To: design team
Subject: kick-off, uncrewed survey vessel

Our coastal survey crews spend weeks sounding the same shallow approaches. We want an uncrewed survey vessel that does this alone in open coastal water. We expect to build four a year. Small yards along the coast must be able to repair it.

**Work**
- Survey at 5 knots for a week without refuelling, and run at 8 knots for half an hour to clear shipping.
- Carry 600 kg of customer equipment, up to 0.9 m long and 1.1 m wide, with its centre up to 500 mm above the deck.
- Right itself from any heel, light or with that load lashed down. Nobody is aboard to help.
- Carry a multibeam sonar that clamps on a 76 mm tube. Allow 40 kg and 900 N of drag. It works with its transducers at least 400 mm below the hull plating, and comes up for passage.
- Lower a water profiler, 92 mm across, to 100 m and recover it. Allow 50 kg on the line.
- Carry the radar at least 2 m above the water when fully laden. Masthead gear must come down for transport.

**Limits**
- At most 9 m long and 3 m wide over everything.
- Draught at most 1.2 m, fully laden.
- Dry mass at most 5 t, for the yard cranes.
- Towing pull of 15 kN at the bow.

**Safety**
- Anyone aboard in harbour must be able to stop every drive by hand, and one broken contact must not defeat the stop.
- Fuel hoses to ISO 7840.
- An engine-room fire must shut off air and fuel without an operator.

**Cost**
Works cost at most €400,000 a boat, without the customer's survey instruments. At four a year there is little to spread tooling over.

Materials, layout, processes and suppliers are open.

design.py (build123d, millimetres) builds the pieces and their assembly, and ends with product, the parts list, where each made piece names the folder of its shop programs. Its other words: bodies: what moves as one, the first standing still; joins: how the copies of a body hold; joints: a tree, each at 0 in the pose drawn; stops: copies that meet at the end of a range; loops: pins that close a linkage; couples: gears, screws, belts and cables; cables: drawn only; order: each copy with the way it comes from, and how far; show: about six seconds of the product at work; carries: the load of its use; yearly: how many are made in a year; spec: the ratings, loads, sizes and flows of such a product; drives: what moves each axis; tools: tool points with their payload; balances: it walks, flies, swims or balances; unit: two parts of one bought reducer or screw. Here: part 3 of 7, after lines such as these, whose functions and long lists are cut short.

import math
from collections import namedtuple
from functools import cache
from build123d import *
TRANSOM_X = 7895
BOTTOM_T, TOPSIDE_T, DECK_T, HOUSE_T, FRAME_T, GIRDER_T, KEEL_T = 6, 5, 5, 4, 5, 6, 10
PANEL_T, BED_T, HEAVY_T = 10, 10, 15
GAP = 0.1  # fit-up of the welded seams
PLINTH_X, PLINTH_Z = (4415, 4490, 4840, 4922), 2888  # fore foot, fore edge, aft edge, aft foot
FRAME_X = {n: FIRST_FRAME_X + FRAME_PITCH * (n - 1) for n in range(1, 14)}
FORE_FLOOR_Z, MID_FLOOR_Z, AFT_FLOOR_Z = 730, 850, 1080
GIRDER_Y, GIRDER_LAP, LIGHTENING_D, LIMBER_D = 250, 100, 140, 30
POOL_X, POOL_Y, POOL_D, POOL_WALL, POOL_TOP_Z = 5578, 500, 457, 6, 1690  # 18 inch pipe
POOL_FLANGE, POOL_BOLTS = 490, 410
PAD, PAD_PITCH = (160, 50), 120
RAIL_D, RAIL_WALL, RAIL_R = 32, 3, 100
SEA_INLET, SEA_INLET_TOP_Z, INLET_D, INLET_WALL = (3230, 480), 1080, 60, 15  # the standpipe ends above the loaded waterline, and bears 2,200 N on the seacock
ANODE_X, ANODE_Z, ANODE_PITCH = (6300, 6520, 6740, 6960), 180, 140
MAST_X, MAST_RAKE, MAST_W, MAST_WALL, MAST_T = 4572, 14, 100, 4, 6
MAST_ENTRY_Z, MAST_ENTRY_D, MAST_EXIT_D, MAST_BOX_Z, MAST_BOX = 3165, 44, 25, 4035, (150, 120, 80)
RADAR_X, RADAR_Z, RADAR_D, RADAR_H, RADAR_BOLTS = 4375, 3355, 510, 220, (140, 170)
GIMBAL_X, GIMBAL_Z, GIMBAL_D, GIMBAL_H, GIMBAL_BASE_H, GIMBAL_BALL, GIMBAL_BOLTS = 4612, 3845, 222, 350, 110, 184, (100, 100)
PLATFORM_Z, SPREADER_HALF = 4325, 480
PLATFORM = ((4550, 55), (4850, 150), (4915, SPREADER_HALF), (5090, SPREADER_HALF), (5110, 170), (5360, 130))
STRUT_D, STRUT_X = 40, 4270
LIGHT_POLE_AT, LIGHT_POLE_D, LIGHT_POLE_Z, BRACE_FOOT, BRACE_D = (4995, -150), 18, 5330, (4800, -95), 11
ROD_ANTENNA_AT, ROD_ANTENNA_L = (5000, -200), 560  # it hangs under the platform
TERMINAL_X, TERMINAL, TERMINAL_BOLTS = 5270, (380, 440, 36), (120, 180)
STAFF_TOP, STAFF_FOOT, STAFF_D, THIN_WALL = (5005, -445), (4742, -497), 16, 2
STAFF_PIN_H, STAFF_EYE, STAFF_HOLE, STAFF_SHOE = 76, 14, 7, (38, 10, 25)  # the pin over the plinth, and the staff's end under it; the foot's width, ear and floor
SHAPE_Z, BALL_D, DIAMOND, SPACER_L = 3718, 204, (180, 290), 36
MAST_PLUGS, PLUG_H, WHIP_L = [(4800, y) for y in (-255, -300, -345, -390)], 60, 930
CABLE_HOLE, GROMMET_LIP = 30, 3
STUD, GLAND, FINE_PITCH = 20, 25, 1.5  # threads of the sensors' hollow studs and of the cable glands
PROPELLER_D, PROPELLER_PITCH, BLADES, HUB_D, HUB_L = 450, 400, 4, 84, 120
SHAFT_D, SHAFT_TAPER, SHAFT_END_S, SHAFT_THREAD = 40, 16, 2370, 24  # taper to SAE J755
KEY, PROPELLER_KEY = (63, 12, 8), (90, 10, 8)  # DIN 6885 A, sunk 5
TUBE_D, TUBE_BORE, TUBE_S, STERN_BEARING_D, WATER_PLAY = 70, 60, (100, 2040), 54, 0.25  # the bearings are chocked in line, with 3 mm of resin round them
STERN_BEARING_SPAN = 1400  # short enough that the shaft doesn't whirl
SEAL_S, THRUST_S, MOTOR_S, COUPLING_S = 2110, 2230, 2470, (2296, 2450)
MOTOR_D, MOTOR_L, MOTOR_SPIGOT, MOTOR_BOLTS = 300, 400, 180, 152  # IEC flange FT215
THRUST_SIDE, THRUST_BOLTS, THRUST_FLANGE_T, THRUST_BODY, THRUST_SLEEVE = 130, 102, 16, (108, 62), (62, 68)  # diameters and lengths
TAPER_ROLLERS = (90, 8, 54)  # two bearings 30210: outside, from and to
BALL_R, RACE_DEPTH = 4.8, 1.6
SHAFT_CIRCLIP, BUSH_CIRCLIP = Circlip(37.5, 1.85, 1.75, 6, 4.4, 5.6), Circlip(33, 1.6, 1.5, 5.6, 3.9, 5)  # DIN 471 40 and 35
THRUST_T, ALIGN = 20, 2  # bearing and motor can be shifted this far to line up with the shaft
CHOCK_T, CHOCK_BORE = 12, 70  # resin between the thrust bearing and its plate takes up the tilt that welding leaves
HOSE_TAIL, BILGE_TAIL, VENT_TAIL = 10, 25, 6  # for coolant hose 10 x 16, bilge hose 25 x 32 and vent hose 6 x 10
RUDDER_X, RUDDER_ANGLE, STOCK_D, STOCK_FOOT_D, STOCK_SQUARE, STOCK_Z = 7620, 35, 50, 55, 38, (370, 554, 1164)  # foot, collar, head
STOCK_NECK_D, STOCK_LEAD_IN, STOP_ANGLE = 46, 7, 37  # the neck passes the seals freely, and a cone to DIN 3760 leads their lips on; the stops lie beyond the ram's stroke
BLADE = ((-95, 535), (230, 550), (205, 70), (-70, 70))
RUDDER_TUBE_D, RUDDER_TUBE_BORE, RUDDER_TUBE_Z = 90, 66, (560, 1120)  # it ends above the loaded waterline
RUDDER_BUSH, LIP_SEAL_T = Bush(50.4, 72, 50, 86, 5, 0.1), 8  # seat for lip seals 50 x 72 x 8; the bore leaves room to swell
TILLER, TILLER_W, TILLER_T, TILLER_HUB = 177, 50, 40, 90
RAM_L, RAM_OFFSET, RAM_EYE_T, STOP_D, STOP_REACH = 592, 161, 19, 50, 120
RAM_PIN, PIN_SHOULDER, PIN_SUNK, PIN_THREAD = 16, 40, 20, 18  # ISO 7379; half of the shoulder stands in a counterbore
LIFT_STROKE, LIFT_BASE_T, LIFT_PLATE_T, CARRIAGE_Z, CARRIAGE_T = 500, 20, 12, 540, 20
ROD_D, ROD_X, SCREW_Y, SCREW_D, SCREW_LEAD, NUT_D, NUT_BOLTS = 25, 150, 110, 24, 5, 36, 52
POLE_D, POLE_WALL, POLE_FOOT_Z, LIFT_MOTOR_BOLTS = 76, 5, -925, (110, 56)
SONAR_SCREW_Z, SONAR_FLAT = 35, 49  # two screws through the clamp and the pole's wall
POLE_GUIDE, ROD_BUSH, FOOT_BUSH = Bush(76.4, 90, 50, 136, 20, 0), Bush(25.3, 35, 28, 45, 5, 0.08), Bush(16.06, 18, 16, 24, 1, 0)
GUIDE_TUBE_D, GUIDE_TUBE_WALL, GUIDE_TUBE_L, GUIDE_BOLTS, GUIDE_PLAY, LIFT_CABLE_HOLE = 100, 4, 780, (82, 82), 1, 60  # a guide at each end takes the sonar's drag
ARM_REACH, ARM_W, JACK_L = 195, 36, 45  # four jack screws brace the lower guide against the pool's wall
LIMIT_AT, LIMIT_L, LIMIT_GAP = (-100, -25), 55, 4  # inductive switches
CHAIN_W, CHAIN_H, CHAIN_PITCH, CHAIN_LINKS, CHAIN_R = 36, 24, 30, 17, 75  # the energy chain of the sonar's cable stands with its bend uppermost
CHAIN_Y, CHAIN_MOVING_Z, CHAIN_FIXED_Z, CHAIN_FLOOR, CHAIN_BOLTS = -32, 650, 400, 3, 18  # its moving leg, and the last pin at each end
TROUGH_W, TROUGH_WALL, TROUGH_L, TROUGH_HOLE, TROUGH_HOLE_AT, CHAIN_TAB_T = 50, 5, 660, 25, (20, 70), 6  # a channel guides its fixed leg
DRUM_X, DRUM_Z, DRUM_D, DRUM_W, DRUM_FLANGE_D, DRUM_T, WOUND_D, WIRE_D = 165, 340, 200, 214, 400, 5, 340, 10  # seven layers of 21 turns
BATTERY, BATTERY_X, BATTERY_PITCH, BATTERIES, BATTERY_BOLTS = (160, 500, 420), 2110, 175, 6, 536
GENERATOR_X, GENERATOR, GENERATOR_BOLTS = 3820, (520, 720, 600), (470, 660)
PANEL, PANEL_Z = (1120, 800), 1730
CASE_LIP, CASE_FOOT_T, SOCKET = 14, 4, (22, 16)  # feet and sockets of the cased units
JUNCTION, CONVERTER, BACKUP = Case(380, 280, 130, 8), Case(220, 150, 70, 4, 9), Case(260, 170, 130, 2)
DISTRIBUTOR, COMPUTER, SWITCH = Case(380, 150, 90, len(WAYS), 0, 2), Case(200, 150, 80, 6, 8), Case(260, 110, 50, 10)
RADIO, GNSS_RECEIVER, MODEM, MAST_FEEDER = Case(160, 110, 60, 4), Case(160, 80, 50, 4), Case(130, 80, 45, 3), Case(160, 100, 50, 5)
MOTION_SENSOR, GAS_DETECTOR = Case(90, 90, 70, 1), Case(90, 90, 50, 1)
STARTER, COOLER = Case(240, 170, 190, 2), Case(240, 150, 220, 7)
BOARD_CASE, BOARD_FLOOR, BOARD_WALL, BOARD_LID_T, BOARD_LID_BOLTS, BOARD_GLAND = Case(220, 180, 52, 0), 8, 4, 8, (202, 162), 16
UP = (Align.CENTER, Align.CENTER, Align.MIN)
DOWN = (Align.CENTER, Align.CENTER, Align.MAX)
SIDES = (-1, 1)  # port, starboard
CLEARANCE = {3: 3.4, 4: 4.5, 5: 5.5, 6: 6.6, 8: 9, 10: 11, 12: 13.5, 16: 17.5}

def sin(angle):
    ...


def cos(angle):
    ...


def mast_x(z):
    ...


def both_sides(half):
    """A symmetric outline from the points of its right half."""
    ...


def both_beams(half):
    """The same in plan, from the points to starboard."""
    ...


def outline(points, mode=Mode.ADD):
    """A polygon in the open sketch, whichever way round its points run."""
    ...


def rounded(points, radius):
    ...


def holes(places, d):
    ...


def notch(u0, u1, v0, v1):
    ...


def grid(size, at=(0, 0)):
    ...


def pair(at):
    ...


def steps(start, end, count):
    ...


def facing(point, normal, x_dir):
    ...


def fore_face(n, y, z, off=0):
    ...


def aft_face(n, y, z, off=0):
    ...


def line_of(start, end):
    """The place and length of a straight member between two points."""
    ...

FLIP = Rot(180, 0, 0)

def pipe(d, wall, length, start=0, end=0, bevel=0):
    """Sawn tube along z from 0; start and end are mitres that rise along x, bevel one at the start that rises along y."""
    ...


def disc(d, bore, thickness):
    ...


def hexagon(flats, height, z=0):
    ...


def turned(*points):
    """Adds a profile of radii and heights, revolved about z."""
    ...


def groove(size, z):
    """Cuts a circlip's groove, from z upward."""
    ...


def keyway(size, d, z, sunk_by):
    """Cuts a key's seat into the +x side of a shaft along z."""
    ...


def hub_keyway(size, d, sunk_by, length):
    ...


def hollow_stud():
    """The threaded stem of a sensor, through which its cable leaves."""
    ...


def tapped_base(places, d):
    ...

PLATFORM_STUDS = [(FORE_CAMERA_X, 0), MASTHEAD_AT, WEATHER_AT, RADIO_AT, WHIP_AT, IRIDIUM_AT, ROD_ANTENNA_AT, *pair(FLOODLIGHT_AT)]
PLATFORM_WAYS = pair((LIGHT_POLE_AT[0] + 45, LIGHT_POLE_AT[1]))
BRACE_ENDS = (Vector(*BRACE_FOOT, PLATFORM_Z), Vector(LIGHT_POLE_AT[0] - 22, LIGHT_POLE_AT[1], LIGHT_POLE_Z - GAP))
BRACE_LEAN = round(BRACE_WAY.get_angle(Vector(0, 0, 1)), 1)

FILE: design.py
STAFF_ENDS = ((*STAFF_FOOT, PLINTH_Z + STAFF_PIN_H), (*STAFF_TOP, PLATFORM_Z + 6))  # its pin and its top
LIGHT_POLE_L, BRACE_L, STAFF_L = LIGHT_POLE_Z - PLATFORM_Z + MAST_T, round(line_of(*BRACE_ENDS)[1], 1), round(line_of(*STAFF_ENDS)[1])
STAFF_WAY = (Vector(STAFF_ENDS[1]) - Vector(STAFF_ENDS[0])).normalized()
STAFF = facing(STAFF_ENDS[0], STAFF_WAY, Vector(0, 1, 0).cross(STAFF_WAY))


def make_platform():
    with BuildPart() as platform:
        with BuildSketch():
            add(rounded(both_beams(PLATFORM), 20))
            holes(PLATFORM_STUDS, STUD)
            holes([LIGHT_POLE_AT], LIGHT_POLE_D + 2 * GAP)
            way = STAFF_WAY
            with Locations(Location(tuple(on_staff(PLATFORM_Z - MAST_T / 2).position)[:2], math.degrees(math.atan2(way.Y, way.X)))):
                SlotOverall((STAFF_D + MAST_T * math.hypot(way.X, way.Y)) / way.Z + 2 * GAP, STAFF_D + 2 * GAP, mode=Mode.SUBTRACT)
            holes(grid(TERMINAL_BOLTS, (TERMINAL_X, 0)), CLEARANCE[6])
            holes([(TERMINAL_X, 50), *PLATFORM_WAYS], CABLE_HOLE)
        extrude(amount=-MAST_T)
    return platform.part


def gusset(way, reach, drop):
    """Between the platform and the mast's fore or aft face."""
    top = PLATFORM_Z - MAST_T - GAP
    face = way * (MAST_W / 2 + GAP) / cos(MAST_RAKE)
    with BuildPart() as plate:
        with BuildSketch():
            outline([(mast_x(top) + face, top), (reach, top), (reach, top - 12), (mast_x(top - drop) + face + way * 12, top - drop), (mast_x(top - drop) + face, top - drop)])
        extrude(amount=MAST_T)
    return plate.part


def make_fore_gusset():
    return gusset(-1, PLATFORM[0][0] + 90, 230)


def make_aft_gusset():
    return gusset(1, PLATFORM[-1][0] - 130, 170)


SPREADER_GUSSET_X, SPREADER_GUSSET_DROP = 4932, 150


def make_spreader_gusset():
    root, tip, top = MAST_W / 2 + GAP, SPREADER_HALF - 110, PLATFORM_Z - MAST_T - GAP
    with BuildPart() as plate:
        with BuildSketch():
            outline([(root, top), (tip, top), (tip, top - 12), (root + 12, top - SPREADER_GUSSET_DROP), (root, top - SPREADER_GUSSET_DROP)])
        extrude(amount=MAST_T)
    return plate.part


STRUT_TOP = Vector(STRUT_X, 0, RADAR_Z - MAST_T - GAP)
STRUT_L = round(((mast_x(STRUT_TOP.Z) - STRUT_TOP.X) * cos(MAST_RAKE) - MAST_W / 2 - GAP) / sin(45 + MAST_RAKE), 1)


def make_radar_strut():
    return pipe(STRUT_D, RAIL_WALL, STRUT_L, 45, MAST_RAKE - 45)


def make_light_pole():
    return pipe(LIGHT_POLE_D, THIN_WALL, LIGHT_POLE_L)


def make_pole_brace():
    return pipe(BRACE_D, 0, BRACE_L, BRACE_LEAN, BRACE_LEAN)


def make_light_plate():
    with BuildPart() as plate:
        with BuildSketch():
            with Locations((5, 0)):
                SlotOverall(76, 44)
            holes([(22, 0)], STUD)
        extrude(amount=MAST_T)
    return plate.part


def make_shape_staff():
    """It ends so high that it swings clear of the plinth when the mast is lowered aft about its upper bolt."""
    with BuildPart() as staff:
        with Locations((0, 0, -STAFF_EYE)):
            add(pipe(STAFF_D, 0, STAFF_EYE + STAFF_L))
        Cylinder(STAFF_HOLE / 2, 2 * STAFF_D, rotation=(90, 0, 0), mode=Mode.SUBTRACT)
    return staff.part

def make_staff_foot():
    """Its one tapped ear stands to port: the staff leans to starboard and swings away from it."""
    width, ear, floor = STAFF_SHOE
    with BuildPart() as foot:
        add(block(24, width, STAFF_PIN_H + 12, 4))
        Cylinder(STUD / 2, 14, align=DOWN)
        with Locations((0, ear, floor)):
            Box(width, width, STAFF_PIN_H, align=UP, mode=Mode.SUBTRACT)
        with Locations((0, 0, STAFF_PIN_H)):
            Cylinder(3, width, rotation=(90, 0, 0), mode=Mode.SUBTRACT)
    return foot.part


def on_staff(z):
    (_, _, z0), (_, _, z1) = STAFF_ENDS
    place, length = line_of(*STAFF_ENDS)
    return place * Pos(0, 0, length * (z - z0) / (z1 - z0))


def make_day_ball():
    with BuildPart() as ball:
        Sphere(BALL_D / 2)
        Cylinder(BALL_D, BALL_SPAN, mode=Mode.INTERSECT)
        Cylinder(STAFF_D / 2 + 0.25, 2 * BALL_D, mode=Mode.SUBTRACT)
    return ball.part


def make_day_diamond():
    width, height = DIAMOND
    bore = STAFF_D / 2 + 0.25
    with BuildPart() as diamond:
        turned((bore, -height / 2), (18, -height / 2), (width / 2, 0), (18, height / 2), (bore, height / 2))
    return diamond.part


BALL_SPAN = BALL_D - 2
BALLS = [on_staff(SHAPE_Z) * Pos(0, 0, side * ((DIAMOND[1] + BALL_SPAN) / 2 + SPACER_L)) for side in SIDES]
COLLARS = [on_staff(SHAPE_Z) * Pos(0, 0, side * (DIAMOND[1] + SPACER_L) / 2 + side * far * (BALL_SPAN + SPACER_L) - SPACER_L / 2) for side, far in ((-1, 1), (-1, 0), (1, 0), (1, 1))]


def make_staff_collar():
    with BuildPart() as collar:
        Cylinder(22, SPACER_L, align=UP)
        chamfer(collar.edges().filter_by(GeomType.CIRCLE), 4)
        Cylinder(STAFF_D / 2, SPACER_L, align=UP, mode=Mode.SUBTRACT)
    return collar.part


# ================================================================ sensors, antennas and lights, as sold
def make_radome():
    with BuildPart() as radome:
        for wall, mode in ((0, Mode.ADD), (4, Mode.SUBTRACT)):
            r = RADAR_D / 2 - wall
            with BuildSketch(Plane.XZ) as profile:
                outline([(0, 5 * wall), (r - 70, 5 * wall), (r, 50 + wall), (r - 18, RADAR_H - wall), (0, RADAR_H - wall)])
                fillet(profile.vertices().group_by(Axis.Y)[-1].sort_by(Axis.X)[-1], 45 - wall)
                fillet(profile.vertices().sort_by(Axis.X)[-1], 14 - wall)
            revolve(axis=Axis.Z, mode=mode)
        Cylinder(60, 80, align=UP)  # motor and transceiver
        with Locations((0, 0, 50)):
            Cylinder(15.03, 30, align=UP, mode=Mode.SUBTRACT)
        tapped_base(grid(RADAR_BOLTS), 8)
        with Locations((-120, 0)):
            Cylinder(3, 30, align=UP, mode=Mode.SUBTRACT)  # drain
    return radome.part


def make_radar_scanner():
    with BuildPart() as scanner:
        with Locations((0, 0, 50)):
            Cylinder(15, 45, align=UP)
        with Locations((0, 0, 90)):
            Box(40, RADAR_D - 90, 85, align=UP)
    return scanner.part


GIMBAL_TILT_Z = GIMBAL_H - GIMBAL_BALL / 2 - 4
GIMBAL_SLOT = 108


def make_gimbal_base():
    r = GIMBAL_D / 2
    with BuildPart() as base:
        turned((0, 0), (r, 0), (r, 14), (r - 9, 55), (r - 9, GIMBAL_BASE_H), (40.03, GIMBAL_BASE_H), (40.03, GIMBAL_BASE_H - 30), (0, GIMBAL_BASE_H - 30))
        tapped_base(grid(GIMBAL_BOLTS), 6)
    return base.part


def make_gimbal_yoke():
    r = GIMBAL_BALL / 2
    with BuildPart() as yoke:
        turned((0, GIMBAL_BASE_H - 30), (40, GIMBAL_BASE_H - 30), (40, GIMBAL_BASE_H + 1), (r + 7, GIMBAL_BASE_H + 1), (r, GIMBAL_TILT_Z), (0, GIMBAL_TILT_Z))
        with Locations((0, 0, GIMBAL_TILT_Z)):
            Sphere(r - 0.5)
            Cylinder(r + 6, GIMBAL_SLOT, rotation=(90, 0, 0), mode=Mode.SUBTRACT)
            Cylinder(15.03, GIMBAL_SLOT + 30, rotation=(90, 0, 0), mode=Mode.SUBTRACT)
    return yoke.part


def make_gimbal_head():
    r = GIMBAL_BALL / 2 + 4
    with BuildPart() as head:
        Sphere(r)
        Box(2 * r - 12, GIMBAL_SLOT - 2, 3 * r, mode=Mode.INTERSECT)
        Cylinder(15, GIMBAL_SLOT + 30, rotation=(90, 0, 0))
        with Locations((-r, -24, 0), (-r, 24, 0)):  # daylight and thermal windows
            Cylinder(20, 36, rotation=(0, 90, 0), mode=Mode.SUBTRACT)
    return head.part


def make_lidar():
    with BuildPart() as lidar:
        turned((0, 0), (58, 0), (58, 12), (44, 22), (44, 58), (40, 58), (40, 80), (44, 80), (44, 92), (0, 94))
        hollow_stud()
    return lidar.part


def make_fixed_camera():
    with BuildPart() as camera:
        turned((0, 0), (46, 0), (46, 12), (38, 40), (0, 40))
        with Locations((0, 0, 62)):
            Sphere(50)
        with Locations((-50, 0, 62)):  # the lens looks along -x
            Cylinder(25, 44, rotation=(0, 90, 0), mode=Mode.SUBTRACT)
        hollow_stud()
    return camera.part


def on_stud(*profile):
    with BuildPart() as unit:
        turned((0, 0), *profile, (0, profile[-1][1]))
        hollow_stud()
    return unit.part


def make_gnss_antenna():
    with BuildPart() as antenna:
        turned((0, 0), (24, 0), (24, 12), (88, 16), (88, 56), (0, 56))
        fillet(antenna.edges().group_by(Axis.Z)[-1], 34)
        hollow_stud()
    return antenna.part


def make_masthead_light():
    return on_stud((16, 0), (16, 55), (27, 60), (27, 95), (21, 98), (21, 135), (14, 146))


def make_signal_light():
    return on_stud((30, 0), (30, 14), (25, 16), (25, 44), (29, 46), (27, 56))


def make_weather_station():
    return on_stud((15, 0), (15, 30), (11, 34), (11, 235), (28, 245), (28, 258), (12, 260), (12, 270), (28, 272), (26, 284))


def make_radio_antenna():
    return on_stud((15, 0), (15, 20), (7, 24), (7, 95), (14, 98), (14, 280))


def make_whip_antenna():
    return on_stud((15, 0), (15, 50), (7, 70), (4, WHIP_L))


def make_rod_antenna():
    return on_stud((16, 0), (16, 90), (9, 96), (9, 165), (14, 170), (14, ROD_ANTENNA_L))


def make_iridium_antenna():
    return on_stud((16, 0), (16, 40), (36, 48), (36, 85), (28, 108), (12, 118))


def make_horn():
    with BuildPart() as horn:
        Cylinder(16, 30, align=UP)
        with Locations(Pos(-40, 0, 62) * Rot(0, 90, 0)):
            Cylinder(40, 45, align=UP)
            with Locations((0, 0, 45)):
                Cone(30, 58, 60, align=UP)
                with Locations((0, 0, 20)):
                    Cone(20, 54, 40, align=UP, mode=Mode.SUBTRACT)
        hollow_stud()
    return horn.part


def make_mast_box():
    with BuildPart() as box:
        add(block(*MAST_BOX, 8))
        chamfer(box.edges().group_by(Axis.Z)[-1], 3)
        with Locations(*[(side * PAD_PITCH / 2, 0, MAST_BOX[2]) for side in SIDES]):  # its screws lie in wells outside the lid's seal
            CounterBoreHole(CLEARANCE[6] / 2, 7, MAST_BOX[2] - CASE_FOOT_T)
    return box.part


def make_floodlight():
    with BuildPart() as light:
        Cylinder(16, 40, align=UP)
        with Locations(Pos(0, 0, 62) * Rot(0, 35, 0)):
            add(block(46, 90, 64, 8).moved(Pos(0, 0, -32)))
        hollow_stud()
    return light.part


def block(length, width, height, radius):
    with BuildPart() as body:
        Box(length, width, height, align=UP)
        fillet(body.edges().filter_by(Axis.Z), radius)
    return body.part


def make_satellite_terminal():
    length, width, height = TERMINAL
    with BuildPart() as terminal:
        add(block(TERMINAL_BOLTS[0] + 40, TERMINAL_BOLTS[1] + 40, 16, 15))
        with Locations((0, 0, 14)):
            add(block(length, width, height - 14, 25))
        chamfer(terminal.edges().group_by(Axis.Z)[-1], 5)
        tapped_base(grid(TERMINAL_BOLTS), 6)
    return terminal.part


# ================================================================ beds, trays and panels
BATTERY_XS = [BATTERY_X + BATTERY_PITCH * k for k in range(BATTERIES)]
BED_Z = FORE_FLOOR_Z + BED_T
BED_X, BED_HALF = (FRAME_X[5] + FRAME_T + GAP, FRAME_X[7] - GAP), 620
STARTER_AT, COOLER_AT, WATERLOCK_AT, BOTTLE_AT = (3400, -60), (3400, 280), (3290, -400), (3900, 520)
STEERING_Z = AFT_FLOOR_Z + HEAVY_T
RAM_FOOT = (round(RUDDER_X - math.sqrt(RAM_L**2 - (TILLER - RAM_OFFSET) ** 2), 1), RAM_OFFSET)
PANEL_UNITS = {  # to port and up from the panel's middle
    "junction": (-340, -240, JUNCTION), "converter 24": (-420, 30, CONVERTER), "converter 12": (-160, 30, CONVERTER),
    "distributor": (-340, 280, DISTRIBUTOR), "backup": (50, -290, BACKUP), "control": (150, -80, COMPUTER), "avoidance": (410, -80, COMPUTER),
    "survey": (410, 110, COMPUTER), "switch": (380, 310, SWITCH), "radio": (440, -290, RADIO), "motion": (272, -290, MOTION_SENSOR),
    "gnss": (-420, 155, GNSS_RECEIVER), "iridium": (-190, 155, MODEM), "mast": (150, 75, MAST_FEEDER), "gas": (-50, -125, GAS_DETECTOR),
    "board": (60, 290, BOARD_CASE)}
PUMPS = [fore_face(3, 0, 645, BED_T), aft_face(5, 0, 630, BED_T), aft_face(7, 62, 605, BED_T), aft_face(12, 0, 740, BED_T)]  # each at the lowest point of its room; the third beside the keel bar, below the motor


def feet(case, at=(0, 0), turned_by=0):
    size = (case.length + CASE_LIP, PAD_PITCH if case.width > PAD_PITCH + 20 else case.width - 30)
    return grid(size[::-1] if turned_by else size, at)


def make_battery_tray():
    with BuildPart() as tray:
        with BuildSketch():
            outline(both_beams([(FRAME_X[3], BATTERY[1] / 2 + 45), (FRAME_X[5] - GAP, BATTERY[1] / 2 + 45)]))
            holes([at for x in BATTERY_XS for at in pair((x, BATTERY_BOLTS / 2))], 10)
            with Locations(*[(x, 0) for x in BATTERY_XS]):
                SlotOverall(BATTERY[1] - 120, BATTERY[0] - 60, rotation=90, mode=Mode.SUBTRACT)
        extrude(amount=BED_T)
    return tray.part


def make_engine_bed():
    with BuildPart() as bed:
        with BuildSketch():
            outline(both_beams([(x, BED_HALF) for x in BED_X]))
            with Locations((GENERATOR_X, 0)):
                RectangleRounded(GENERATOR[0] - 120, 2 * GIRDER_Y - 60, 50, mode=Mode.SUBTRACT)
            notch(BED_X[0], BED_X[0] + 150, -120, 120)  # over the bilge pump
            holes([SEA_INLET], INLET_D + 2 * GAP)
            holes(grid(GENERATOR_BOLTS, (GENERATOR_X, 0)), 10)
            holes(feet(STARTER, STARTER_AT, 90) + feet(COOLER, COOLER_AT, 90), 6)
            holes([(WATERLOCK_AT[0] + side * 100, WATERLOCK_AT[1]) for side in SIDES] + [(BOTTLE_AT[0] + side * 80, BOTTLE_AT[1]) for side in SIDES], 6)
        extrude(amount=BED_T)
    return bed.part


def make_electronics_panel():
    with BuildPart() as panel:
        with BuildSketch():
            RectangleRounded(*PANEL, 20)
            holes([at for u, v, case in PANEL_UNITS.values() for at in feet(case, (u, v))], 6)
        extrude(amount=PANEL_T)
    return panel.part


def cross_plate(low, high, bore, bolts, hole, thickness):
    """Stands between the girders, square to the shaft."""
    with BuildPart() as plate:
        with BuildSketch():
            half = GIRDER_Y - GIRDER_T / 2 - GAP
            outline(both_sides([(half / 2, low), (half, low + 20), (half, high)]))
            holes([(0, 0)], bore)
            holes(grid((bolts, bolts)), hole)
        extrude(amount=thickness)
    return plate.part


def make_thrust_plate():
    return cross_plate(-90, 150, SHAFT_D + 20, THRUST_BOLTS, 12, THRUST_T)


MOTOR_HOLE = 12 + 2 * ALIGN


def make_motor_plate():
    return cross_plate(-140, 180, MOTOR_SPIGOT + 2 * ALIGN, MOTOR_BOLTS, MOTOR_HOLE, HEAVY_T)


def make_steering_shelf():
    with BuildPart() as shelf:
        with BuildSketch():
            outline(both_beams([(x, GIRDER_Y + 20) for x in (FRAME_X[12] + FRAME_T + GAP, TRANSOM_X - GAP)]))
            holes([(RUDDER_X, 0)], RUDDER_TUBE_D + 2 * GAP)
            with Locations(((FRAME_X[12] + FRAME_X[13]) / 2, -70)):
                RectangleRounded(400, 250, 50, mode=Mode.SUBTRACT)
        extrude(amount=HEAVY_T)
    return shelf.part


# ================================================================ propeller drive, along the shaft line
TAPER_END_D = SHAFT_D - HUB_L / SHAFT_TAPER
SHAFT_KEY_S, MOTOR_KEY_S = SHAFT_END_S - 38, MOTOR_S - 58
CIRCLIP_S = (THRUST_S - THRUST_SLEEVE[1] - SHAFT_CIRCLIP.thickness, THRUST_S)  # astern and ahead of the thrust bearing's sleeve, which is clamped on the shaft between them
STERN_BEARING_L, BARB = 4 * SHAFT_D, (0, TUBE_D / 2 + 35, SEAL_S - 8)
STERN_BEARING_S = (TUBE_S[0], TUBE_S[0] + STERN_BEARING_SPAN)


def make_propeller_shaft():
    end, tail = -HUB_L / 2, -HUB_L / 2 - 55
    with BuildPart() as shaft:
        turned((0, tail), (SHAFT_THREAD / 2, tail), (SHAFT_THREAD / 2, end + 3), (TAPER_END_D / 2 + 1.5 / SHAFT_TAPER, end + 3), (SHAFT_D / 2, -end),
               (SHAFT_D / 2, SHAFT_END_S - 1), (SHAFT_D / 2 - 1, SHAFT_END_S), (0, SHAFT_END_S))
        for s in CIRCLIP_S:
            groove(SHAFT_CIRCLIP, s - (SHAFT_CIRCLIP.slot - SHAFT_CIRCLIP.thickness) / 2)
        keyway(PROPELLER_KEY, SHAFT_D - 3, 0, 5)
        keyway(KEY, SHAFT_D, SHAFT_KEY_S, 5)
    return shaft.part


def make_propeller():
    stations = ((34, 70, 20), (80, 158, 14), (130, 204, 9), (175, 190, 5.5), (208, 122, 3.5), (PROPELLER_D / 2 - 2, 36, 2.5))  # radius, chord, thickness
    with BuildPart() as blade:
        for radius, chord, thickness in stations:
            pitch = math.degrees(math.atan2(PROPELLER_PITCH, 2 * math.pi * radius))
            with BuildSketch(Plane((radius, 0, 0), x_dir=(0, cos(pitch), sin(pitch)), z_dir=(1, 0, 0))):
                with BuildLine():
                    for side in SIDES:
                        ThreePointArc((-chord / 2, 0), (0, side * thickness / 2), (chord / 2, 0))
                make_face()
        loft()
    with BuildPart() as propeller:
        turned((0, -HUB_L / 2), (HUB_D / 2 - 4, -HUB_L / 2), (HUB_D / 2 + 2, HUB_L / 2), (0, HUB_L / 2))
        with PolarLocations(0, BLADES, 45):
            add(blade.part)
        Cone(TAPER_END_D / 2, SHAFT_D / 2, HUB_L, mode=Mode.SUBTRACT)
        hub_keyway(PROPELLER_KEY, SHAFT_D - 3, 5, HUB_L)
    return propeller.part


def make_propeller_nut():
    with BuildPart() as nut:
        hexagon(46, 22)
        with Locations((0, 0, 22)):
            Cone(23, 15, 42, align=UP)
        Cylinder(SHAFT_THREAD / 2, 58, align=UP, mode=Mode.SUBTRACT)
    return nut.part


def make_stern_bearing():
    with BuildPart() as bearing:
        Cylinder(STERN_BEARING_D / 2, STERN_BEARING_L, align=UP)
        Cylinder((SHAFT_D + WATER_PLAY) / 2, STERN_BEARING_L, align=UP, mode=Mode.SUBTRACT)
        with PolarLocations(SHAFT_D / 2, 6):  # water grooves
            Cylinder(3, STERN_BEARING_L, align=UP, mode=Mode.SUBTRACT)
    return bearing.part


def make_chocking():
    """Injected after all welding, while a ground mandrel holds both stern bearings and the thrust bearing in line; the forward one through a lance, between foam dams."""
    return disc(TUBE_BORE - 0.06, STERN_BEARING_D + 0.06, STERN_BEARING_L)


def make_seal_bellows():
    r, cuff, face = TUBE_D / 2, TUBE_S[1] - 32, SEAL_S
    folds = [(r + (14 if k % 2 else 5), s) for k, s in enumerate(steps(TUBE_S[1], face - 16, 6))]
    with BuildPart() as bellows:
        turned((r, cuff), (r + 5, cuff), *folds, (r + 5, face), (SHAFT_D / 2 + 1, face), (SHAFT_D / 2 + 1, face - 16), (r - 4, face - 16), (r - 4, TUBE_S[1]), (r, TUBE_S[1]))
        turned((r + 5, cuff + 8), (r + 6, cuff + 8), (r + 6, cuff + 22), (r + 5, cuff + 22))  # hose clamp
        with Locations((0, r + 9, cuff + 15)):
            Cylinder(5, 26, rotation=(0, 90, 0))
        with Locations(BARB):  # the cooling pack's seawater enters here, and leaves through both bearings
            Cylinder(HOSE_TAIL / 2, 32, rotation=(90, 0, 0), align=UP)
    return bellows.part


def make_seal_rotor():
    with BuildPart() as rotor:
        turned((SHAFT_D / 2, 0), (36, 0), (36, 24), (33, 27), (SHAFT_D / 2, 27))
        with Locations((28, 0, 13)):  # slit of the clamp collar
            Box(20, 2, 14, align=UP, mode=Mode.SUBTRACT)
    return rotor.part


def thrust_flange():
    RectangleRounded(THRUST_SIDE, THRUST_SIDE, (THRUST_SIDE - THRUST_BOLTS) / 2)
    holes(grid((THRUST_BOLTS, THRUST_BOLTS)), 12 + 2 * ALIGN)


def make_thrust_chock():
    """Poured between foam dams while the bearing hangs on the mandrel with its screws slack; once it has set, they are tightened to 30 N m."""
    with BuildPart() as chock:
        with BuildSketch():
            thrust_flange()
            holes([(0, 0)], CHOCK_BORE)
        extrude(amount=CHOCK_T)
    return chock.part


def make_thrust_bearing_housing():
    (d, length), (seat, start, end) = THRUST_BODY, TAPER_ROLLERS
    with BuildPart() as housing:
        with BuildSketch():
            thrust_flange()
        extrude(amount=THRUST_FLANGE_T)
        Cylinder(d / 2, length, align=UP)
        chamfer(housing.edges().group_by(Axis.Z)[-1], 3)
        Cylinder(THRUST_SLEEVE[0] / 2 + 0.5, length, align=UP, mode=Mode.SUBTRACT)
        Cylinder(THRUST_SLEEVE[0] / 2 + 4, 2, align=UP, mode=Mode.SUBTRACT)
        with Locations((0, 0, start)):
            Cylinder(seat / 2, end - start, align=UP, mode=Mode.SUBTRACT)
    return housing.part


def races(play):
    """Two rows of taper rollers, face to face"""
    _, start, end = TAPER_ROLLERS
    return [(r + play, z) for r, z in ((33, start + 1), (39, (start + end) / 2), (33, end - 1))]


def make_thrust_bearing_outer_ring():
    seat, start, end = TAPER_ROLLERS
    with BuildPart() as cups:
        turned((seat / 2, start), (34, start), *races(0.03), (34, end), (seat / 2, end))
    return cups.part


def make_thrust_bearing_inner_ring():
    (d, length), cones = THRUST_SLEEVE, races(0)
    with BuildPart() as sleeve:
        turned((SHAFT_D / 2, 0), (d / 2 - 6, 0), (d / 2, 2), (d / 2, cones[0][1]), *cones, (d / 2, cones[-1][1]), (d / 2, length), (SHAFT_D / 2, length))
    return sleeve.part


def bearing_housing(unit):
    with BuildPart() as housing:
        with BuildSketch():
            RectangleRounded(unit.side, unit.side, (unit.side - unit.bolts) / 2)
        extrude(amount=unit.flange)
        fillet(housing.edges().group_by(Axis.Z)[-1], 1.5)
        with Locations((0, 0, unit.flange)):
            Cone(unit.hub_d / 2 - 0.5, 0.46 * unit.hub_d, unit.hub_h - unit.flange, align=UP)
        with Locations(Pos(0, 0, (unit.flange + unit.hub_h) / 2 + 1) * Rot(0, 0, -90) * Rot(0, 90, 0)):  # the grease nipple
            Cylinder(3.5, unit.hub_d / 2 + 4, align=UP)
            Cylinder(2.2, unit.hub_d / 2 + 8, align=UP)
        with Locations((0, 0, unit.middle)):
            Sphere(unit.seat / 2 + 0.05, mode=Mode.SUBTRACT)  # the insert swivels in this seat
        with Locations((0, 0, unit.middle / 2)):
            Box(unit.seat + 0.1, unit.width + 0.6, unit.middle, mode=Mode.SUBTRACT)  # the insert goes in here, turned on edge
        Cylinder(0.42 * unit.side, 0.7 * unit.flange, mode=Mode.SUBTRACT)  # the back is hollow
        with GridLocations(unit.bolts, unit.bolts, 2, 2):
            Cylinder(unit.hole / 2, 3 * unit.flange, mode=Mode.SUBTRACT)
    return housing.part


def outer_ring(unit):
    with BuildPart() as ring:
        Sphere(unit.seat / 2)
        Cylinder(unit.seat, unit.width, mode=Mode.INTERSECT)
        Cylinder(unit.rim / 2 + 0.05, unit.width, mode=Mode.SUBTRACT)
        Torus(unit.rim / 2 + BALL_R - RACE_DEPTH, BALL_R - 0.03)  # the row of balls
        with Locations((0, 0, -unit.width / 2), (0, 0, unit.width / 2)):
            Cylinder(0.2 * unit.rim + 0.3 * unit.seat, 2.4, mode=Mode.SUBTRACT)  # the seals lie a little deep
    return Pos(0, 0, unit.middle) * ring.part


def inner_ring(unit):
    with BuildPart() as ring:
        Cylinder(unit.rim / 2, unit.length, align=UP)
        chamfer(ring.edges().filter_by(GeomType.CIRCLE), 0.6)
        Cylinder(unit.bore / 2, 3 * unit.length, mode=Mode.SUBTRACT)
        with Locations((0, 0, unit.short)):
            Torus(unit.rim / 2 + BALL_R - RACE_DEPTH, BALL_R, mode=Mode.SUBTRACT)  # the raceway
        for turn in (-100, 20):
            side = Pos(0, 0, unit.length - unit.end) * Rot(0, 0, turn) * Pos(unit.rim / 2, 0, 0) * Rot(0, 90, 0)
            with Locations(side):
                Cylinder(unit.grub / 2, 1.6, mode=Mode.SUBTRACT)  # a grub screw, just under the surface
            with BuildSketch(Plane(side)):
                RegularPolygon(unit.key / math.sqrt(3), 6)
            extrude(amount=-3, mode=Mode.SUBTRACT)
    return Pos(0, 0, unit.middle - unit.short) * ring.part


def make_coupling():
    length = COUPLING_S[1] - COUPLING_S[0]
    with BuildPart() as coupling:
        Cylinder(42, length)
        Cylinder(62, 54)
        chamfer(coupling.edges().filter_by(GeomType.CIRCLE), 2)
        Cylinder(SHAFT_D / 2, length, mode=Mode.SUBTRACT)
        hub_keyway(KEY, SHAFT_D, 5, length)
    return coupling.part


MOTOR_BOX = (0, MOTOR_D / 2 + 60, MOTOR_L - 120)  # top of the terminal box


def make_motor_stator():
    r = MOTOR_D / 2
    with BuildPart() as stator:
        turned((0, -5), (MOTOR_SPIGOT / 2 - 1, -5), (MOTOR_SPIGOT / 2, -4), (MOTOR_SPIGOT / 2, 0), (r, 0), (r, 30), (r - 8, 34), (r - 8, MOTOR_L - 64), (r, MOTOR_L - 60),
               (r, MOTOR_L - 35), (r - 30, MOTOR_L - 15), (50, MOTOR_L - 15), (50, MOTOR_L), (0, MOTOR_L))
        with Locations((0, MOTOR_BOX[1] - 45, MOTOR_BOX[2])):
            Box(170, 90, 120)
        with Locations(*[(side * 60, r - 10, 110) for side in SIDES]):  # coolant stubs
            Cylinder(HOSE_TAIL / 2, 70, rotation=(90, 0, 0))
        with Locations((0, 0, 40)):
            Cylinder(91, MOTOR_L - 110, align=UP, mode=Mode.SUBTRACT)  # bore of the windings
        with Locations((0, 0, -5)):
            Cylinder(25.03, MOTOR_L - 25, align=UP, mode=Mode.SUBTRACT)  # the two bearings
        tapped_base(grid((MOTOR_BOLTS, MOTOR_BOLTS)), 12)
    return stator.part


def make_motor_rotor():
    tip = SHAFT_END_S + 4 - MOTOR_S
    with BuildPart() as rotor:
        turned((0, tip), (SHAFT_D / 2 - 1, tip), (SHAFT_D / 2, tip + 1), (SHAFT_D / 2, COUPLING_S[1] - MOTOR_S), (25, COUPLING_S[1] - MOTOR_S), (25, 45), (90, 45),
               (90, MOTOR_L - 75), (25, MOTOR_L - 75), (25, MOTOR_L - 30), (0, MOTOR_L - 30))
        keyway(KEY, SHAFT_D, MOTOR_KEY_S - MOTOR_S, 5)
    return rotor.part


def make_anode():
    with BuildPart() as anode:
        with BuildSketch():
            SlotOverall(ANODE_PITCH + 70, 70)
        extrude(amount=22)
        fillet(anode.edges().group_by(Axis.Z)[-1], 10)
        with Locations(*[(side * ANODE_PITCH / 2, 0, 10) for side in SIDES]):
            Cylinder(CLEARANCE[8] / 2, 20, mode=Mode.SUBTRACT)
            Cylinder(10, 20, align=UP, mode=Mode.SUBTRACT)
    return anode.part


# ================================================================ steering, about the rudder's axis
TILLER_Z = RUDDER_TUBE_Z[1] + RUDDER_BUSH.flange_t
RAM_Z = TILLER_Z + TILLER_T
NECK_Z = TILLER_Z - 1
CAP_D, CAP_T, STOP_H = 66, 6, RAM_Z - STEERING_Z - 10
STOPS = [Pos(RUDDER_X, 0, STEERING_Z) * Rot(0, 0, 90 + side * STOP_ANGLE) * Pos(STOP_REACH, side * (TILLER_W + STOP_D) / 2) for side in SIDES]


def make_rudder_blade():
    foot, collar, _ = STOCK_Z
    with BuildPart() as blade:
        with BuildSketch():
            add(rounded(BLADE, 30))
            notch(-STOCK_FOOT_D / 2 - GAP, STOCK_FOOT_D / 2 + GAP, foot - GAP, collar + 10)
        extrude(amount=KEEL_T)
    return blade.part


def make_rudder_stock():
    foot, collar, head = STOCK_Z
    with BuildPart() as stock:
        turned((0, foot), (STOCK_FOOT_D / 2, foot), (STOCK_FOOT_D / 2, collar), (STOCK_D / 2, collar), (STOCK_D / 2, NECK_Z - STOCK_LEAD_IN),
               (STOCK_NECK_D / 2, NECK_Z), (STOCK_NECK_D / 2, head - 2), (STOCK_NECK_D / 2 - 2, head), (0, head))
        with BuildSketch(Plane.XY.offset(TILLER_Z)):  # the square that the tiller is clamped on
            Circle(STOCK_D)
            Rectangle(STOCK_SQUARE, STOCK_SQUARE, mode=Mode.SUBTRACT)
        extrude(amount=TILLER_T, mode=Mode.SUBTRACT)
        blind_thread(10, head, -1)
    return stock.part


def blind_thread(d, z, way):
    """A tapped hole on the axis, 2 d deep, into the end at z."""
    core = {10: 8.5, 12: 10.2}[d]
    with Locations((0, 0, z)):
        Cylinder(d / 2, 2 * d, align=UP if way > 0 else DOWN, mode=Mode.SUBTRACT)
        Cylinder(core / 2, 2.5 * d, align=UP if way > 0 else DOWN, mode=Mode.SUBTRACT)


RUDDER_SEATS = (RUDDER_BUSH.length + 1, RUDDER_BUSH.length + 2 * LIP_SEAL_T + 1)


def make_rudder_tube():
    """Its seats are bored to size once it is welded in."""
    (low, high), seat = RUDDER_TUBE_Z, RUDDER_BUSH.seat / 2
    r, bore = RUDDER_TUBE_D / 2, RUDDER_TUBE_BORE / 2
    with BuildPart() as tube:
        turned((seat + 0.5, low), (r, low), (r, high), (seat + 0.5, high), (seat, high - 0.5), (seat, high - RUDDER_SEATS[1]), (bore, high - RUDDER_SEATS[1]),
               (bore, low + RUDDER_SEATS[0]), (seat, low + RUDDER_SEATS[0]), (seat, low + 0.5))
    return tube.part


def bush(size):
    """The flange stands on z = 0, the body points down."""
    bore, seat = size.bore / 2, (size.seat + size.press) / 2
    with BuildPart() as sleeve:
        turned((bore + 0.5, -size.length), (seat - 0.5, -size.length), (seat, -size.length + 0.5), (seat, 0), (size.flange_d / 2, 0),
               (size.flange_d / 2, size.flange_t), (bore, size.flange_t), (bore, -size.length + 0.5))
    return sleeve.part


def make_rudder_bush():
    """The stock's collar keeps the lower one in, and the tiller the upper one."""
    return bush(RUDDER_BUSH)


def make_lip_seal():
    r, seat = STOCK_D / 2, RUDDER_BUSH.seat / 2
    with BuildPart() as seal:
        turned((seat, 0), (seat, LIP_SEAL_T), (r + 1.5, LIP_SEAL_T), (r, 2), (r + 1.5, 0.5), (r + 2.5, 2), (r + 3, LIP_SEAL_T - 1.5), (seat - 1.5, LIP_SEAL_T - 1.5), (seat - 1.5, 0))
    return seal.part


TILLER_SQUARE, TILLER_FILLET, PIN_SEAT = STOCK_SQUARE + 0.04, 15, RAM_PIN + 0.02


def make_tiller():
    with BuildPart() as tiller:
        with BuildSketch() as shape:
            Circle(TILLER_HUB / 2)
            with Locations((TILLER / 2, 0)):
                SlotCenterToCenter(TILLER, TILLER_W)
            fillet(shape.vertices().filter_by_position(Axis.X, 1, TILLER_HUB / 2 - 1), TILLER_FILLET)
            Rectangle(TILLER_SQUARE, TILLER_SQUARE, mode=Mode.SUBTRACT)
        extrude(amount=TILLER_T)
        with Locations((TILLER, 0, TILLER_T)):
            CounterBoreHole(6, PIN_SEAT / 2, PIN_SUNK)
    return tiller.part


def make_stock_cap():
    return disc(CAP_D, CLEARANCE[10], CAP_T)


def make_ram_post():
    with BuildPart() as post:
        Cylinder(STOP_D / 2, RAM_Z - STEERING_Z, align=UP)
        chamfer(post.edges().sort_by(Axis.Z)[-1], 1)
        with Locations((0, 0, RAM_Z - STEERING_Z)):
            Cylinder(PIN_SEAT / 2, PIN_SUNK, align=DOWN, mode=Mode.SUBTRACT)
        blind_thread(12, RAM_Z - STEERING_Z - PIN_SUNK, -1)
    return post.part


def make_tiller_stop():
    return pipe(STOP_D, 0, STOP_H)


def make_shoulder_screw():
    with BuildPart() as screw:
        turned((0, -PIN_THREAD), (6, -PIN_THREAD), (6, 0), (RAM_PIN / 2, 0), (RAM_PIN / 2, PIN_SHOULDER), (12, PIN_SHOULDER), (12, PIN_SHOULDER + 11), (0, PIN_SHOULDER + 11))
        with BuildSketch(Plane.XY.offset(PIN_SHOULDER + 11)):
            RegularPolygon(4, 6, major_radius=False)
        extrude(amount=-6, mode=Mode.SUBTRACT)
    return screw.part


RAM_TUBE, RAM_ROD_D = (45, 440), 24
RAM_SOCKET = (60, 0, 135)


def along_ram(d, x0, x1, z=RAM_EYE_T / 2, mode=Mode.ADD):
    with Locations(((x0 + x1) / 2, 0, z)):
        Cylinder(d / 2, x1 - x0, rotation=(0, 90, 0), mode=mode)


def ram_eye(x):
    with Locations((x, 0, 0)):
        Cylinder(20, RAM_EYE_T, align=UP)
        Cylinder(RAM_PIN / 2 + 0.04, RAM_EYE_T, align=UP, mode=Mode.SUBTRACT)


def make_ram_body():
    start, end = RAM_TUBE
    with BuildPart() as body:
        along_ram(RAM_EYE_T - 2, 12, start)
        ram_eye(0)
        along_ram(60, start, end)
        with Locations((start + 15, 0, -22)):
            add(block(50, 84, RAM_SOCKET[2] + 22, 12))  # belt stage
        along_ram(76, start + 30, start + 230, 88)  # motor, brake and position sensor
        along_ram(RAM_ROD_D + 0.1, start + 45, end, mode=Mode.SUBTRACT)
    return body.part


def make_ram_rod():
    with BuildPart() as rod:
        along_ram(RAM_ROD_D, RAM_TUBE[0] + 45 + TILLER * sin(RUDDER_ANGLE) + 1, RAM_L - 45)
        along_ram(RAM_EYE_T - 2, RAM_L - 46, RAM_L - 12)
        ram_eye(RAM_L)
    return rod.part


# ================================================================ sonar lift, over the port moon pool
ROD_TOP_Z = CARRIAGE_Z + CARRIAGE_T + ROD_BUSH.flange_t
LIFT_TOP_Z, ROD_L = ROD_TOP_Z + LIFT_PLATE_T, ROD_TOP_Z - LIFT_BASE_T
GUIDE_PLACES = (Pos(0, 0, LIFT_BASE_T), Pos(0, 0, -GUIDE_TUBE_L - LIFT_BASE_T) * FLIP)
POLE_L = CARRIAGE_Z + CARRIAGE_T - 6 - POLE_FOOT_Z
SONAR_SCREWS = [facing((0, side * SONAR_FLAT, SONAR_SCREW_Z), (0, side, 0), (1, 0, 0)) for side in SIDES]
RODS = [(side * ROD_X, 0) for side in SIDES]
NUT_SCREWS = [(side * NUT_BOLTS / 2, SCREW_Y) for side in SIDES]
BUSH_GROOVE_Z = -CARRIAGE_T - 0.3 - BUSH_CIRCLIP.slot  # leaves room for the plate's thickness to stray
GUIDE_HOLE, GUIDE_HEAD_ROOM = 7.5, 21
NUT_FLANGE_T, DRIVE_END_D, DRIVE_FLAT, WORM_BOX_H = 10, 18, 7, 78
BREATHER_AT = (-110, -110)

CHAIN_FIXED_Y, CHAIN_TAB_H = CHAIN_Y - 2 * CHAIN_R, CHAIN_MOVING_Z - CARRIAGE_Z - CARRIAGE_T
CHAIN_TOP_Z = (CHAIN_LINKS * CHAIN_PITCH - math.pi * CHAIN_R + CHAIN_MOVING_Z + CHAIN_FIXED_Z) / 2 + CHAIN_R  # with the sonar raised; it sinks by half the stroke
CHAIN_ENDS = [facing((0, y - CHAIN_H / 2, z), (0, 1, 0), (-1, 0, 0)) for y, z in ((CHAIN_FIXED_Y, CHAIN_FIXED_Z), (CHAIN_Y, CHAIN_MOVING_Z))]
CHAIN_SCREWS = [(side * CHAIN_BOLTS / 2, -CHAIN_PITCH / 2) for side in SIDES]
TROUGH_AT = (0, CHAIN_FIXED_Y - CHAIN_H / 2 - TROUGH_WALL, LIFT_BASE_T)
TROUGH_ENTRY = facing((-TROUGH_W / 2, *TROUGH_HOLE_AT), (-1, 0, 0), (0, 0, 1))
TROUGH_SCREWS = [(x, 0, CHAIN_FIXED_Z - LIFT_BASE_T + y) for x, y in CHAIN_SCREWS]
LIFT_LIMITS = [Pos(*LIMIT_AT, CARRIAGE_Z + CARRIAGE_T + LIMIT_GAP) * FLIP, Pos(*LIMIT_AT, CARRIAGE_Z - LIFT_STROKE - LIMIT_GAP)]
JACK_PAD, JACK_REACH = (20, 8), POOL_D / 2 - POOL_WALL - 0.25
JACKS = [Rot(0, 0, 90 * k) * facing((JACK_REACH, 0, LIFT_BASE_T / 2), (1, 0, 0), (0, 0, 1)) for k in range(4)]


def pool_cover():
    RectangleRounded(POOL_FLANGE, POOL_FLANGE, 40)
    holes(grid((POOL_BOLTS, POOL_BOLTS)), CLEARANCE[10])


def make_lift_base():
    with BuildPart() as base:
        with BuildSketch():
            pool_cover()
            guide_seat()
            holes([(0, SCREW_Y)], FOOT_BUSH.seat)
            holes(RODS, CLEARANCE[10])
            holes([LIMIT_AT], STUD)
            holes([BREATHER_AT], LIFT_CABLE_HOLE)
        extrude(amount=LIFT_BASE_T)
    return base.part


def guide_seat():
    """The guides have play in it, and are set true to the pole before their screws are tightened."""
    holes([(0, 0)], POLE_GUIDE.seat + GUIDE_PLAY)
    holes(grid(GUIDE_BOLTS), 6)


def make_guide_tube():
    return pipe(GUIDE_TUBE_D, GUIDE_TUBE_WALL, GUIDE_TUBE_L)


JACK_THREAD, JACK_HOLE = 24, 30


def guide_ring_blank():
    with BuildPart() as ring:
        with BuildSketch() as shape:
            Circle(POLE_GUIDE.flange_d / 2 + 4)
            for turn in (0, 90):
                Rectangle(2 * ARM_REACH, ARM_W, rotation=turn)
            fillet([corner for corner in shape.vertices() if Vector(corner).length < ARM_REACH], 20)
            guide_seat()
        extrude(amount=LIFT_BASE_T)
    return ring.part


def make_guide_ring():
    with BuildPart() as ring:
        add(guide_ring_blank())
        with Locations(*[place * Pos(0, 0, ARM_REACH - JACK_REACH) for place in JACKS]):
            Cylinder(5, JACK_THREAD, align=DOWN, mode=Mode.SUBTRACT)
            Cylinder(8.5 / 2, JACK_HOLE, align=DOWN, mode=Mode.SUBTRACT)
    return ring.part


def make_jack_screw():
    """Its nylon pad bears on the pool's wall at z = 0; it is set from below, on the slip."""
    d, thickness = JACK_PAD
    with BuildPart() as jack:
        Cylinder(d / 2, thickness, align=DOWN)
        hexagon(17, 6, -thickness - 6)
        Cylinder(5, JACK_L, align=DOWN)
    return jack.part


def tapped_rod(length):
    with BuildPart() as rod:
        Cylinder(ROD_D / 2, length, align=UP)
        chamfer(rod.edges().filter_by(GeomType.CIRCLE), 1)
        blind_thread(10, 0, 1)
        blind_thread(10, length, -1)
    return rod.part


def make_guide_rod():
    return tapped_rod(ROD_L)


def lift_plate_outline():
    add(rounded(both_sides([(ROD_X + 45, -60), (ROD_X + 45, 40), (85, SCREW_Y + 60)]), 25))


def make_lift_top():
    with BuildPart() as top:
        with BuildSketch():
            lift_plate_outline()
            holes(RODS, CLEARANCE[10])
            holes([(0, SCREW_Y)], SCREW_D + 4)
            SlotCenterPoint((0, -LIFT_CABLE_HOLE), (0, 0), LIFT_CABLE_HOLE, mode=Mode.SUBTRACT)  # the chain passes here
            holes([LIMIT_AT], STUD)
            holes(grid(LIFT_MOTOR_BOLTS, (0, SCREW_Y)), 6)
        extrude(amount=LIFT_PLATE_T)
    return top.part


def make_carriage():
    with BuildPart() as carriage:
        with BuildSketch():
            lift_plate_outline()
            holes(RODS, ROD_BUSH.seat)
            holes([(0, SCREW_Y)], NUT_D + 0.4)
            holes([(0, 0)], POLE_D + 2 * GAP)
            holes(NUT_SCREWS, 6)
            holes(grid(GUIDE_BOLTS), GUIDE_HEAD_ROOM)  # room for the heads of the guide's screws
        extrude(amount=CARRIAGE_T)
    return carriage.part


def make_chain_trough():
    """Its back is y = 0; the cable enters through its fore side."""
    with BuildPart() as trough:
        with BuildSketch():
            Rectangle(TROUGH_W, TROUGH_W, align=(Align.CENTER, Align.MIN))
            notch(TROUGH_WALL - TROUGH_W / 2, TROUGH_W / 2 - TROUGH_WALL, TROUGH_WALL, TROUGH_W)
        extrude(amount=TROUGH_L)
        with Locations(TROUGH_ENTRY):
            Cylinder(TROUGH_HOLE / 2, TROUGH_WALL, align=DOWN, mode=Mode.SUBTRACT)
        with Locations(*TROUGH_SCREWS):
            Cylinder(2, 2 * TROUGH_WALL, rotation=(90, 0, 0), mode=Mode.SUBTRACT)
    return trough.part


def make_chain_tab():
    """Stands on the carriage and holds the chain's moving end so high that the cable bends gently into the pole; y = 0 is its top."""
    with BuildPart() as tab:
        with BuildSketch() as shape:
            Rectangle(CHAIN_W, CHAIN_TAB_H, align=(Align.CENTER, Align.MAX))
            fillet(shape.vertices().group_by(Axis.Y)[-1], 4)
            holes(CHAIN_SCREWS, 4)
        extrude(amount=CHAIN_TAB_T)
    return tab.part


def make_chain_end():
    """The links go on from y = 0, and the cable is tied down between its screws."""
    with BuildPart() as bracket:
        Box(CHAIN_W, CHAIN_PITCH, CHAIN_H, align=(Align.CENTER, Align.MAX, Align.MIN))
        with Locations((0, 0, CHAIN_FLOOR)):
            Box(CHAIN_W - 10, CHAIN_PITCH, CHAIN_H, align=(Align.CENTER, Align.MAX, Align.MIN), mode=Mode.SUBTRACT)
        with Locations(*CHAIN_SCREWS):
            Hole(CLEARANCE[4] / 2)
    return bracket.part


def make_sonar_pole():
    with BuildPart() as pole:
        add(pipe(POLE_D, POLE_WALL, POLE_L))
        with Locations((0, 0, SONAR_SCREW_Z)):
            Cylinder(4 + GAP, 2 * POLE_D, rotation=(90, 0, 0), mode=Mode.SUBTRACT)
    return pole.part


def make_pole_plug():
    """Its ribs grip in the pole, whose top is z = 0; the sonar's cable passes through it."""
    r = POLE_D / 2
    with BuildPart() as cap:
        turned((5.5, 4), (r - 1, 4), (r - 1, 0), (r - POLE_WALL, 0), *[(r - POLE_WALL + 0.8 * (k % 2), -2 * k) for k in range(2, 9)], (r - POLE_WALL - 2, -20), (5.5, -20))
    return cap.part


def make_pole_guide():
    with BuildPart() as guide:
        add(bush(POLE_GUIDE))
        with Locations(*grid(GUIDE_BOLTS)):
            Hole(GUIDE_HOLE / 2)
    return guide.part


def make_rod_bush():
    with BuildPart() as sleeve:
        add(bush(ROD_BUSH))
        groove(BUSH_CIRCLIP, BUSH_GROOVE_Z)
    return sleeve.part


def plain_bush(size):
    bore, seat = size.bore / 2, size.seat / 2
    with BuildPart() as sleeve:
        turned((bore, -size.length), (seat - 0.2, -size.length), (seat, 0.6 - size.length), (seat, 0), (size.flange_d / 2, 0), (size.flange_d / 2, size.flange_t), (bore, size.flange_t))
    return sleeve.part


def drive_end(d, z0, z1, mode):
    with BuildSketch(Plane.XY.offset(z0)) as shape:
        Circle(d / 2)
        notch(DRIVE_FLAT + (d - DRIVE_END_D) / 2, d, -d, d)
    extrude(shape.sketch, amount=z1 - z0, mode=mode)


def lead_screw(foot_bush, plate_t, top, drive_l):
    """Its journal stands in a bush in the plate at z = 0, and its flatted end in a gearmotor at the top."""
    journal, foot = round(foot_bush.bore) / 2, plate_t + foot_bush.flange_t
    with BuildPart() as screw:
        turned((0, 0), (journal, 0), (journal, foot), (SCREW_D / 2, foot), (SCREW_D / 2, top), (0, top))
        drive_end(DRIVE_END_D, top, top + drive_l, Mode.ADD)
    return screw.part


def make_lead_screw():
    return lead_screw(FOOT_BUSH, LIFT_BASE_T, LIFT_TOP_Z, 60)


def make_lead_nut():
    bore = SCREW_D / 2 + 0.05
    with BuildPart() as nut:
        turned((bore, -NUT_FLANGE_T), (33, -NUT_FLANGE_T), (33, 0), (NUT_D / 2, 0), (NUT_D / 2, CARRIAGE_T), (bore, CARRIAGE_T))
        with Locations(*[(x, 0) for x, _ in NUT_SCREWS]):
            Cylinder(CLEARANCE[6] / 2, NUT_FLANGE_T, align=DOWN, mode=Mode.SUBTRACT)
    return nut.part


def worm_case(flange, bolts, hole, side, height, hub, motor_d, motor_l):
    """A worm gearbox on its output flange, with the motor, brake and encoder along +y."""
    with BuildPart() as case:
        with BuildSketch():
            RectangleRounded(*flange, 10)
            holes(grid(bolts), hole)
        extrude(amount=10)
        Cylinder(hub, 30, align=UP)
        with Locations((0, 0, 24)):
            add(block(side, side, height - 24, 14))
        with Locations((side / 3, side / 2 - 4, 24 + motor_d / 2)):
            Cylinder(motor_d / 2, motor_l, rotation=(-90, 0, 0), align=UP)
        Cylinder(hub / 2 + 0.03, height, align=UP, mode=Mode.SUBTRACT)
        with Locations((0, 0, (height + 24) / 2)):
            Cylinder(side / 2 - 9.97, 20.06, mode=Mode.SUBTRACT)  # room of the worm wheel
    return case.part


def worm_wheel(side, height, hub):
    Cylinder(hub / 2, height, align=UP)
    with Locations((0, 0, (height + 24) / 2)):
        Cylinder(side / 2 - 10, 20)


LIFT_GEAR, WINCH_GEAR, WIND_GEAR = (84, WORM_BOX_H, 34), (130, 110, 42), (70, 64, 30)  # side, height, hub
LIFT_MOTOR, WINCH_MOTOR, WIND_MOTOR = (80, 190), (112, 270), (44, 100)  # diameter, length


def motor_end(gear, motor):
    return gear[0] / 3, gear[0] / 2 - 4 + motor[1], 24 + motor[0] / 2


def make_lift_gearmotor():
    return worm_case([size + 22 for size in LIFT_MOTOR_BOLTS], LIFT_MOTOR_BOLTS, CLEARANCE[6], *LIFT_GEAR, *LIFT_MOTOR)


def screw_output(gear):
    with BuildPart() as output:
        worm_wheel(*gear)
        drive_end(DRIVE_END_D + 0.04, 0, gear[1], Mode.SUBTRACT)
    return output.part


def make_sonar_head():
    """Multibeam echo sounder: the projector lies along the boat, the receiver across it; z = 0 is the floor of its clamp."""
    with BuildPart() as head:
        with Locations((0, 0, -100)):
            add(block(190, 150, 100, 30))
        with Locations((55, 0, -140)):
            Cylinder(48, 300, rotation=(90, 0, 0))
        with Locations((-85, 0, -135)):
            Cylinder(40, 210, rotation=(0, 90, 0))
        Cylinder(POLE_D / 2 + 12, 70, align=UP)
        with Locations((POLE_D / 2 + 18, 0, 15)):
            Box(30, 30, 50, align=UP)  # clamp lugs
        Cylinder(POLE_D / 2, 70, align=UP, mode=Mode.SUBTRACT)
        with Locations(*SONAR_SCREWS):
            Cylinder(4, 2 * SONAR_FLAT, mode=Mode.SUBTRACT)
            Cylinder(9, 5, align=UP, mode=Mode.SUBTRACT)
        with Locations((0, 0, 10)):
            Box(POLE_D, 3, 60, align=(Align.MIN, Align.CENTER, Align.MIN), mode=Mode.SUBTRACT)
    return head.part


# ================================================================ winch, over the starboard moon pool
CORD_X = DRUM_X - (WOUND_D + WIRE_D) / 2
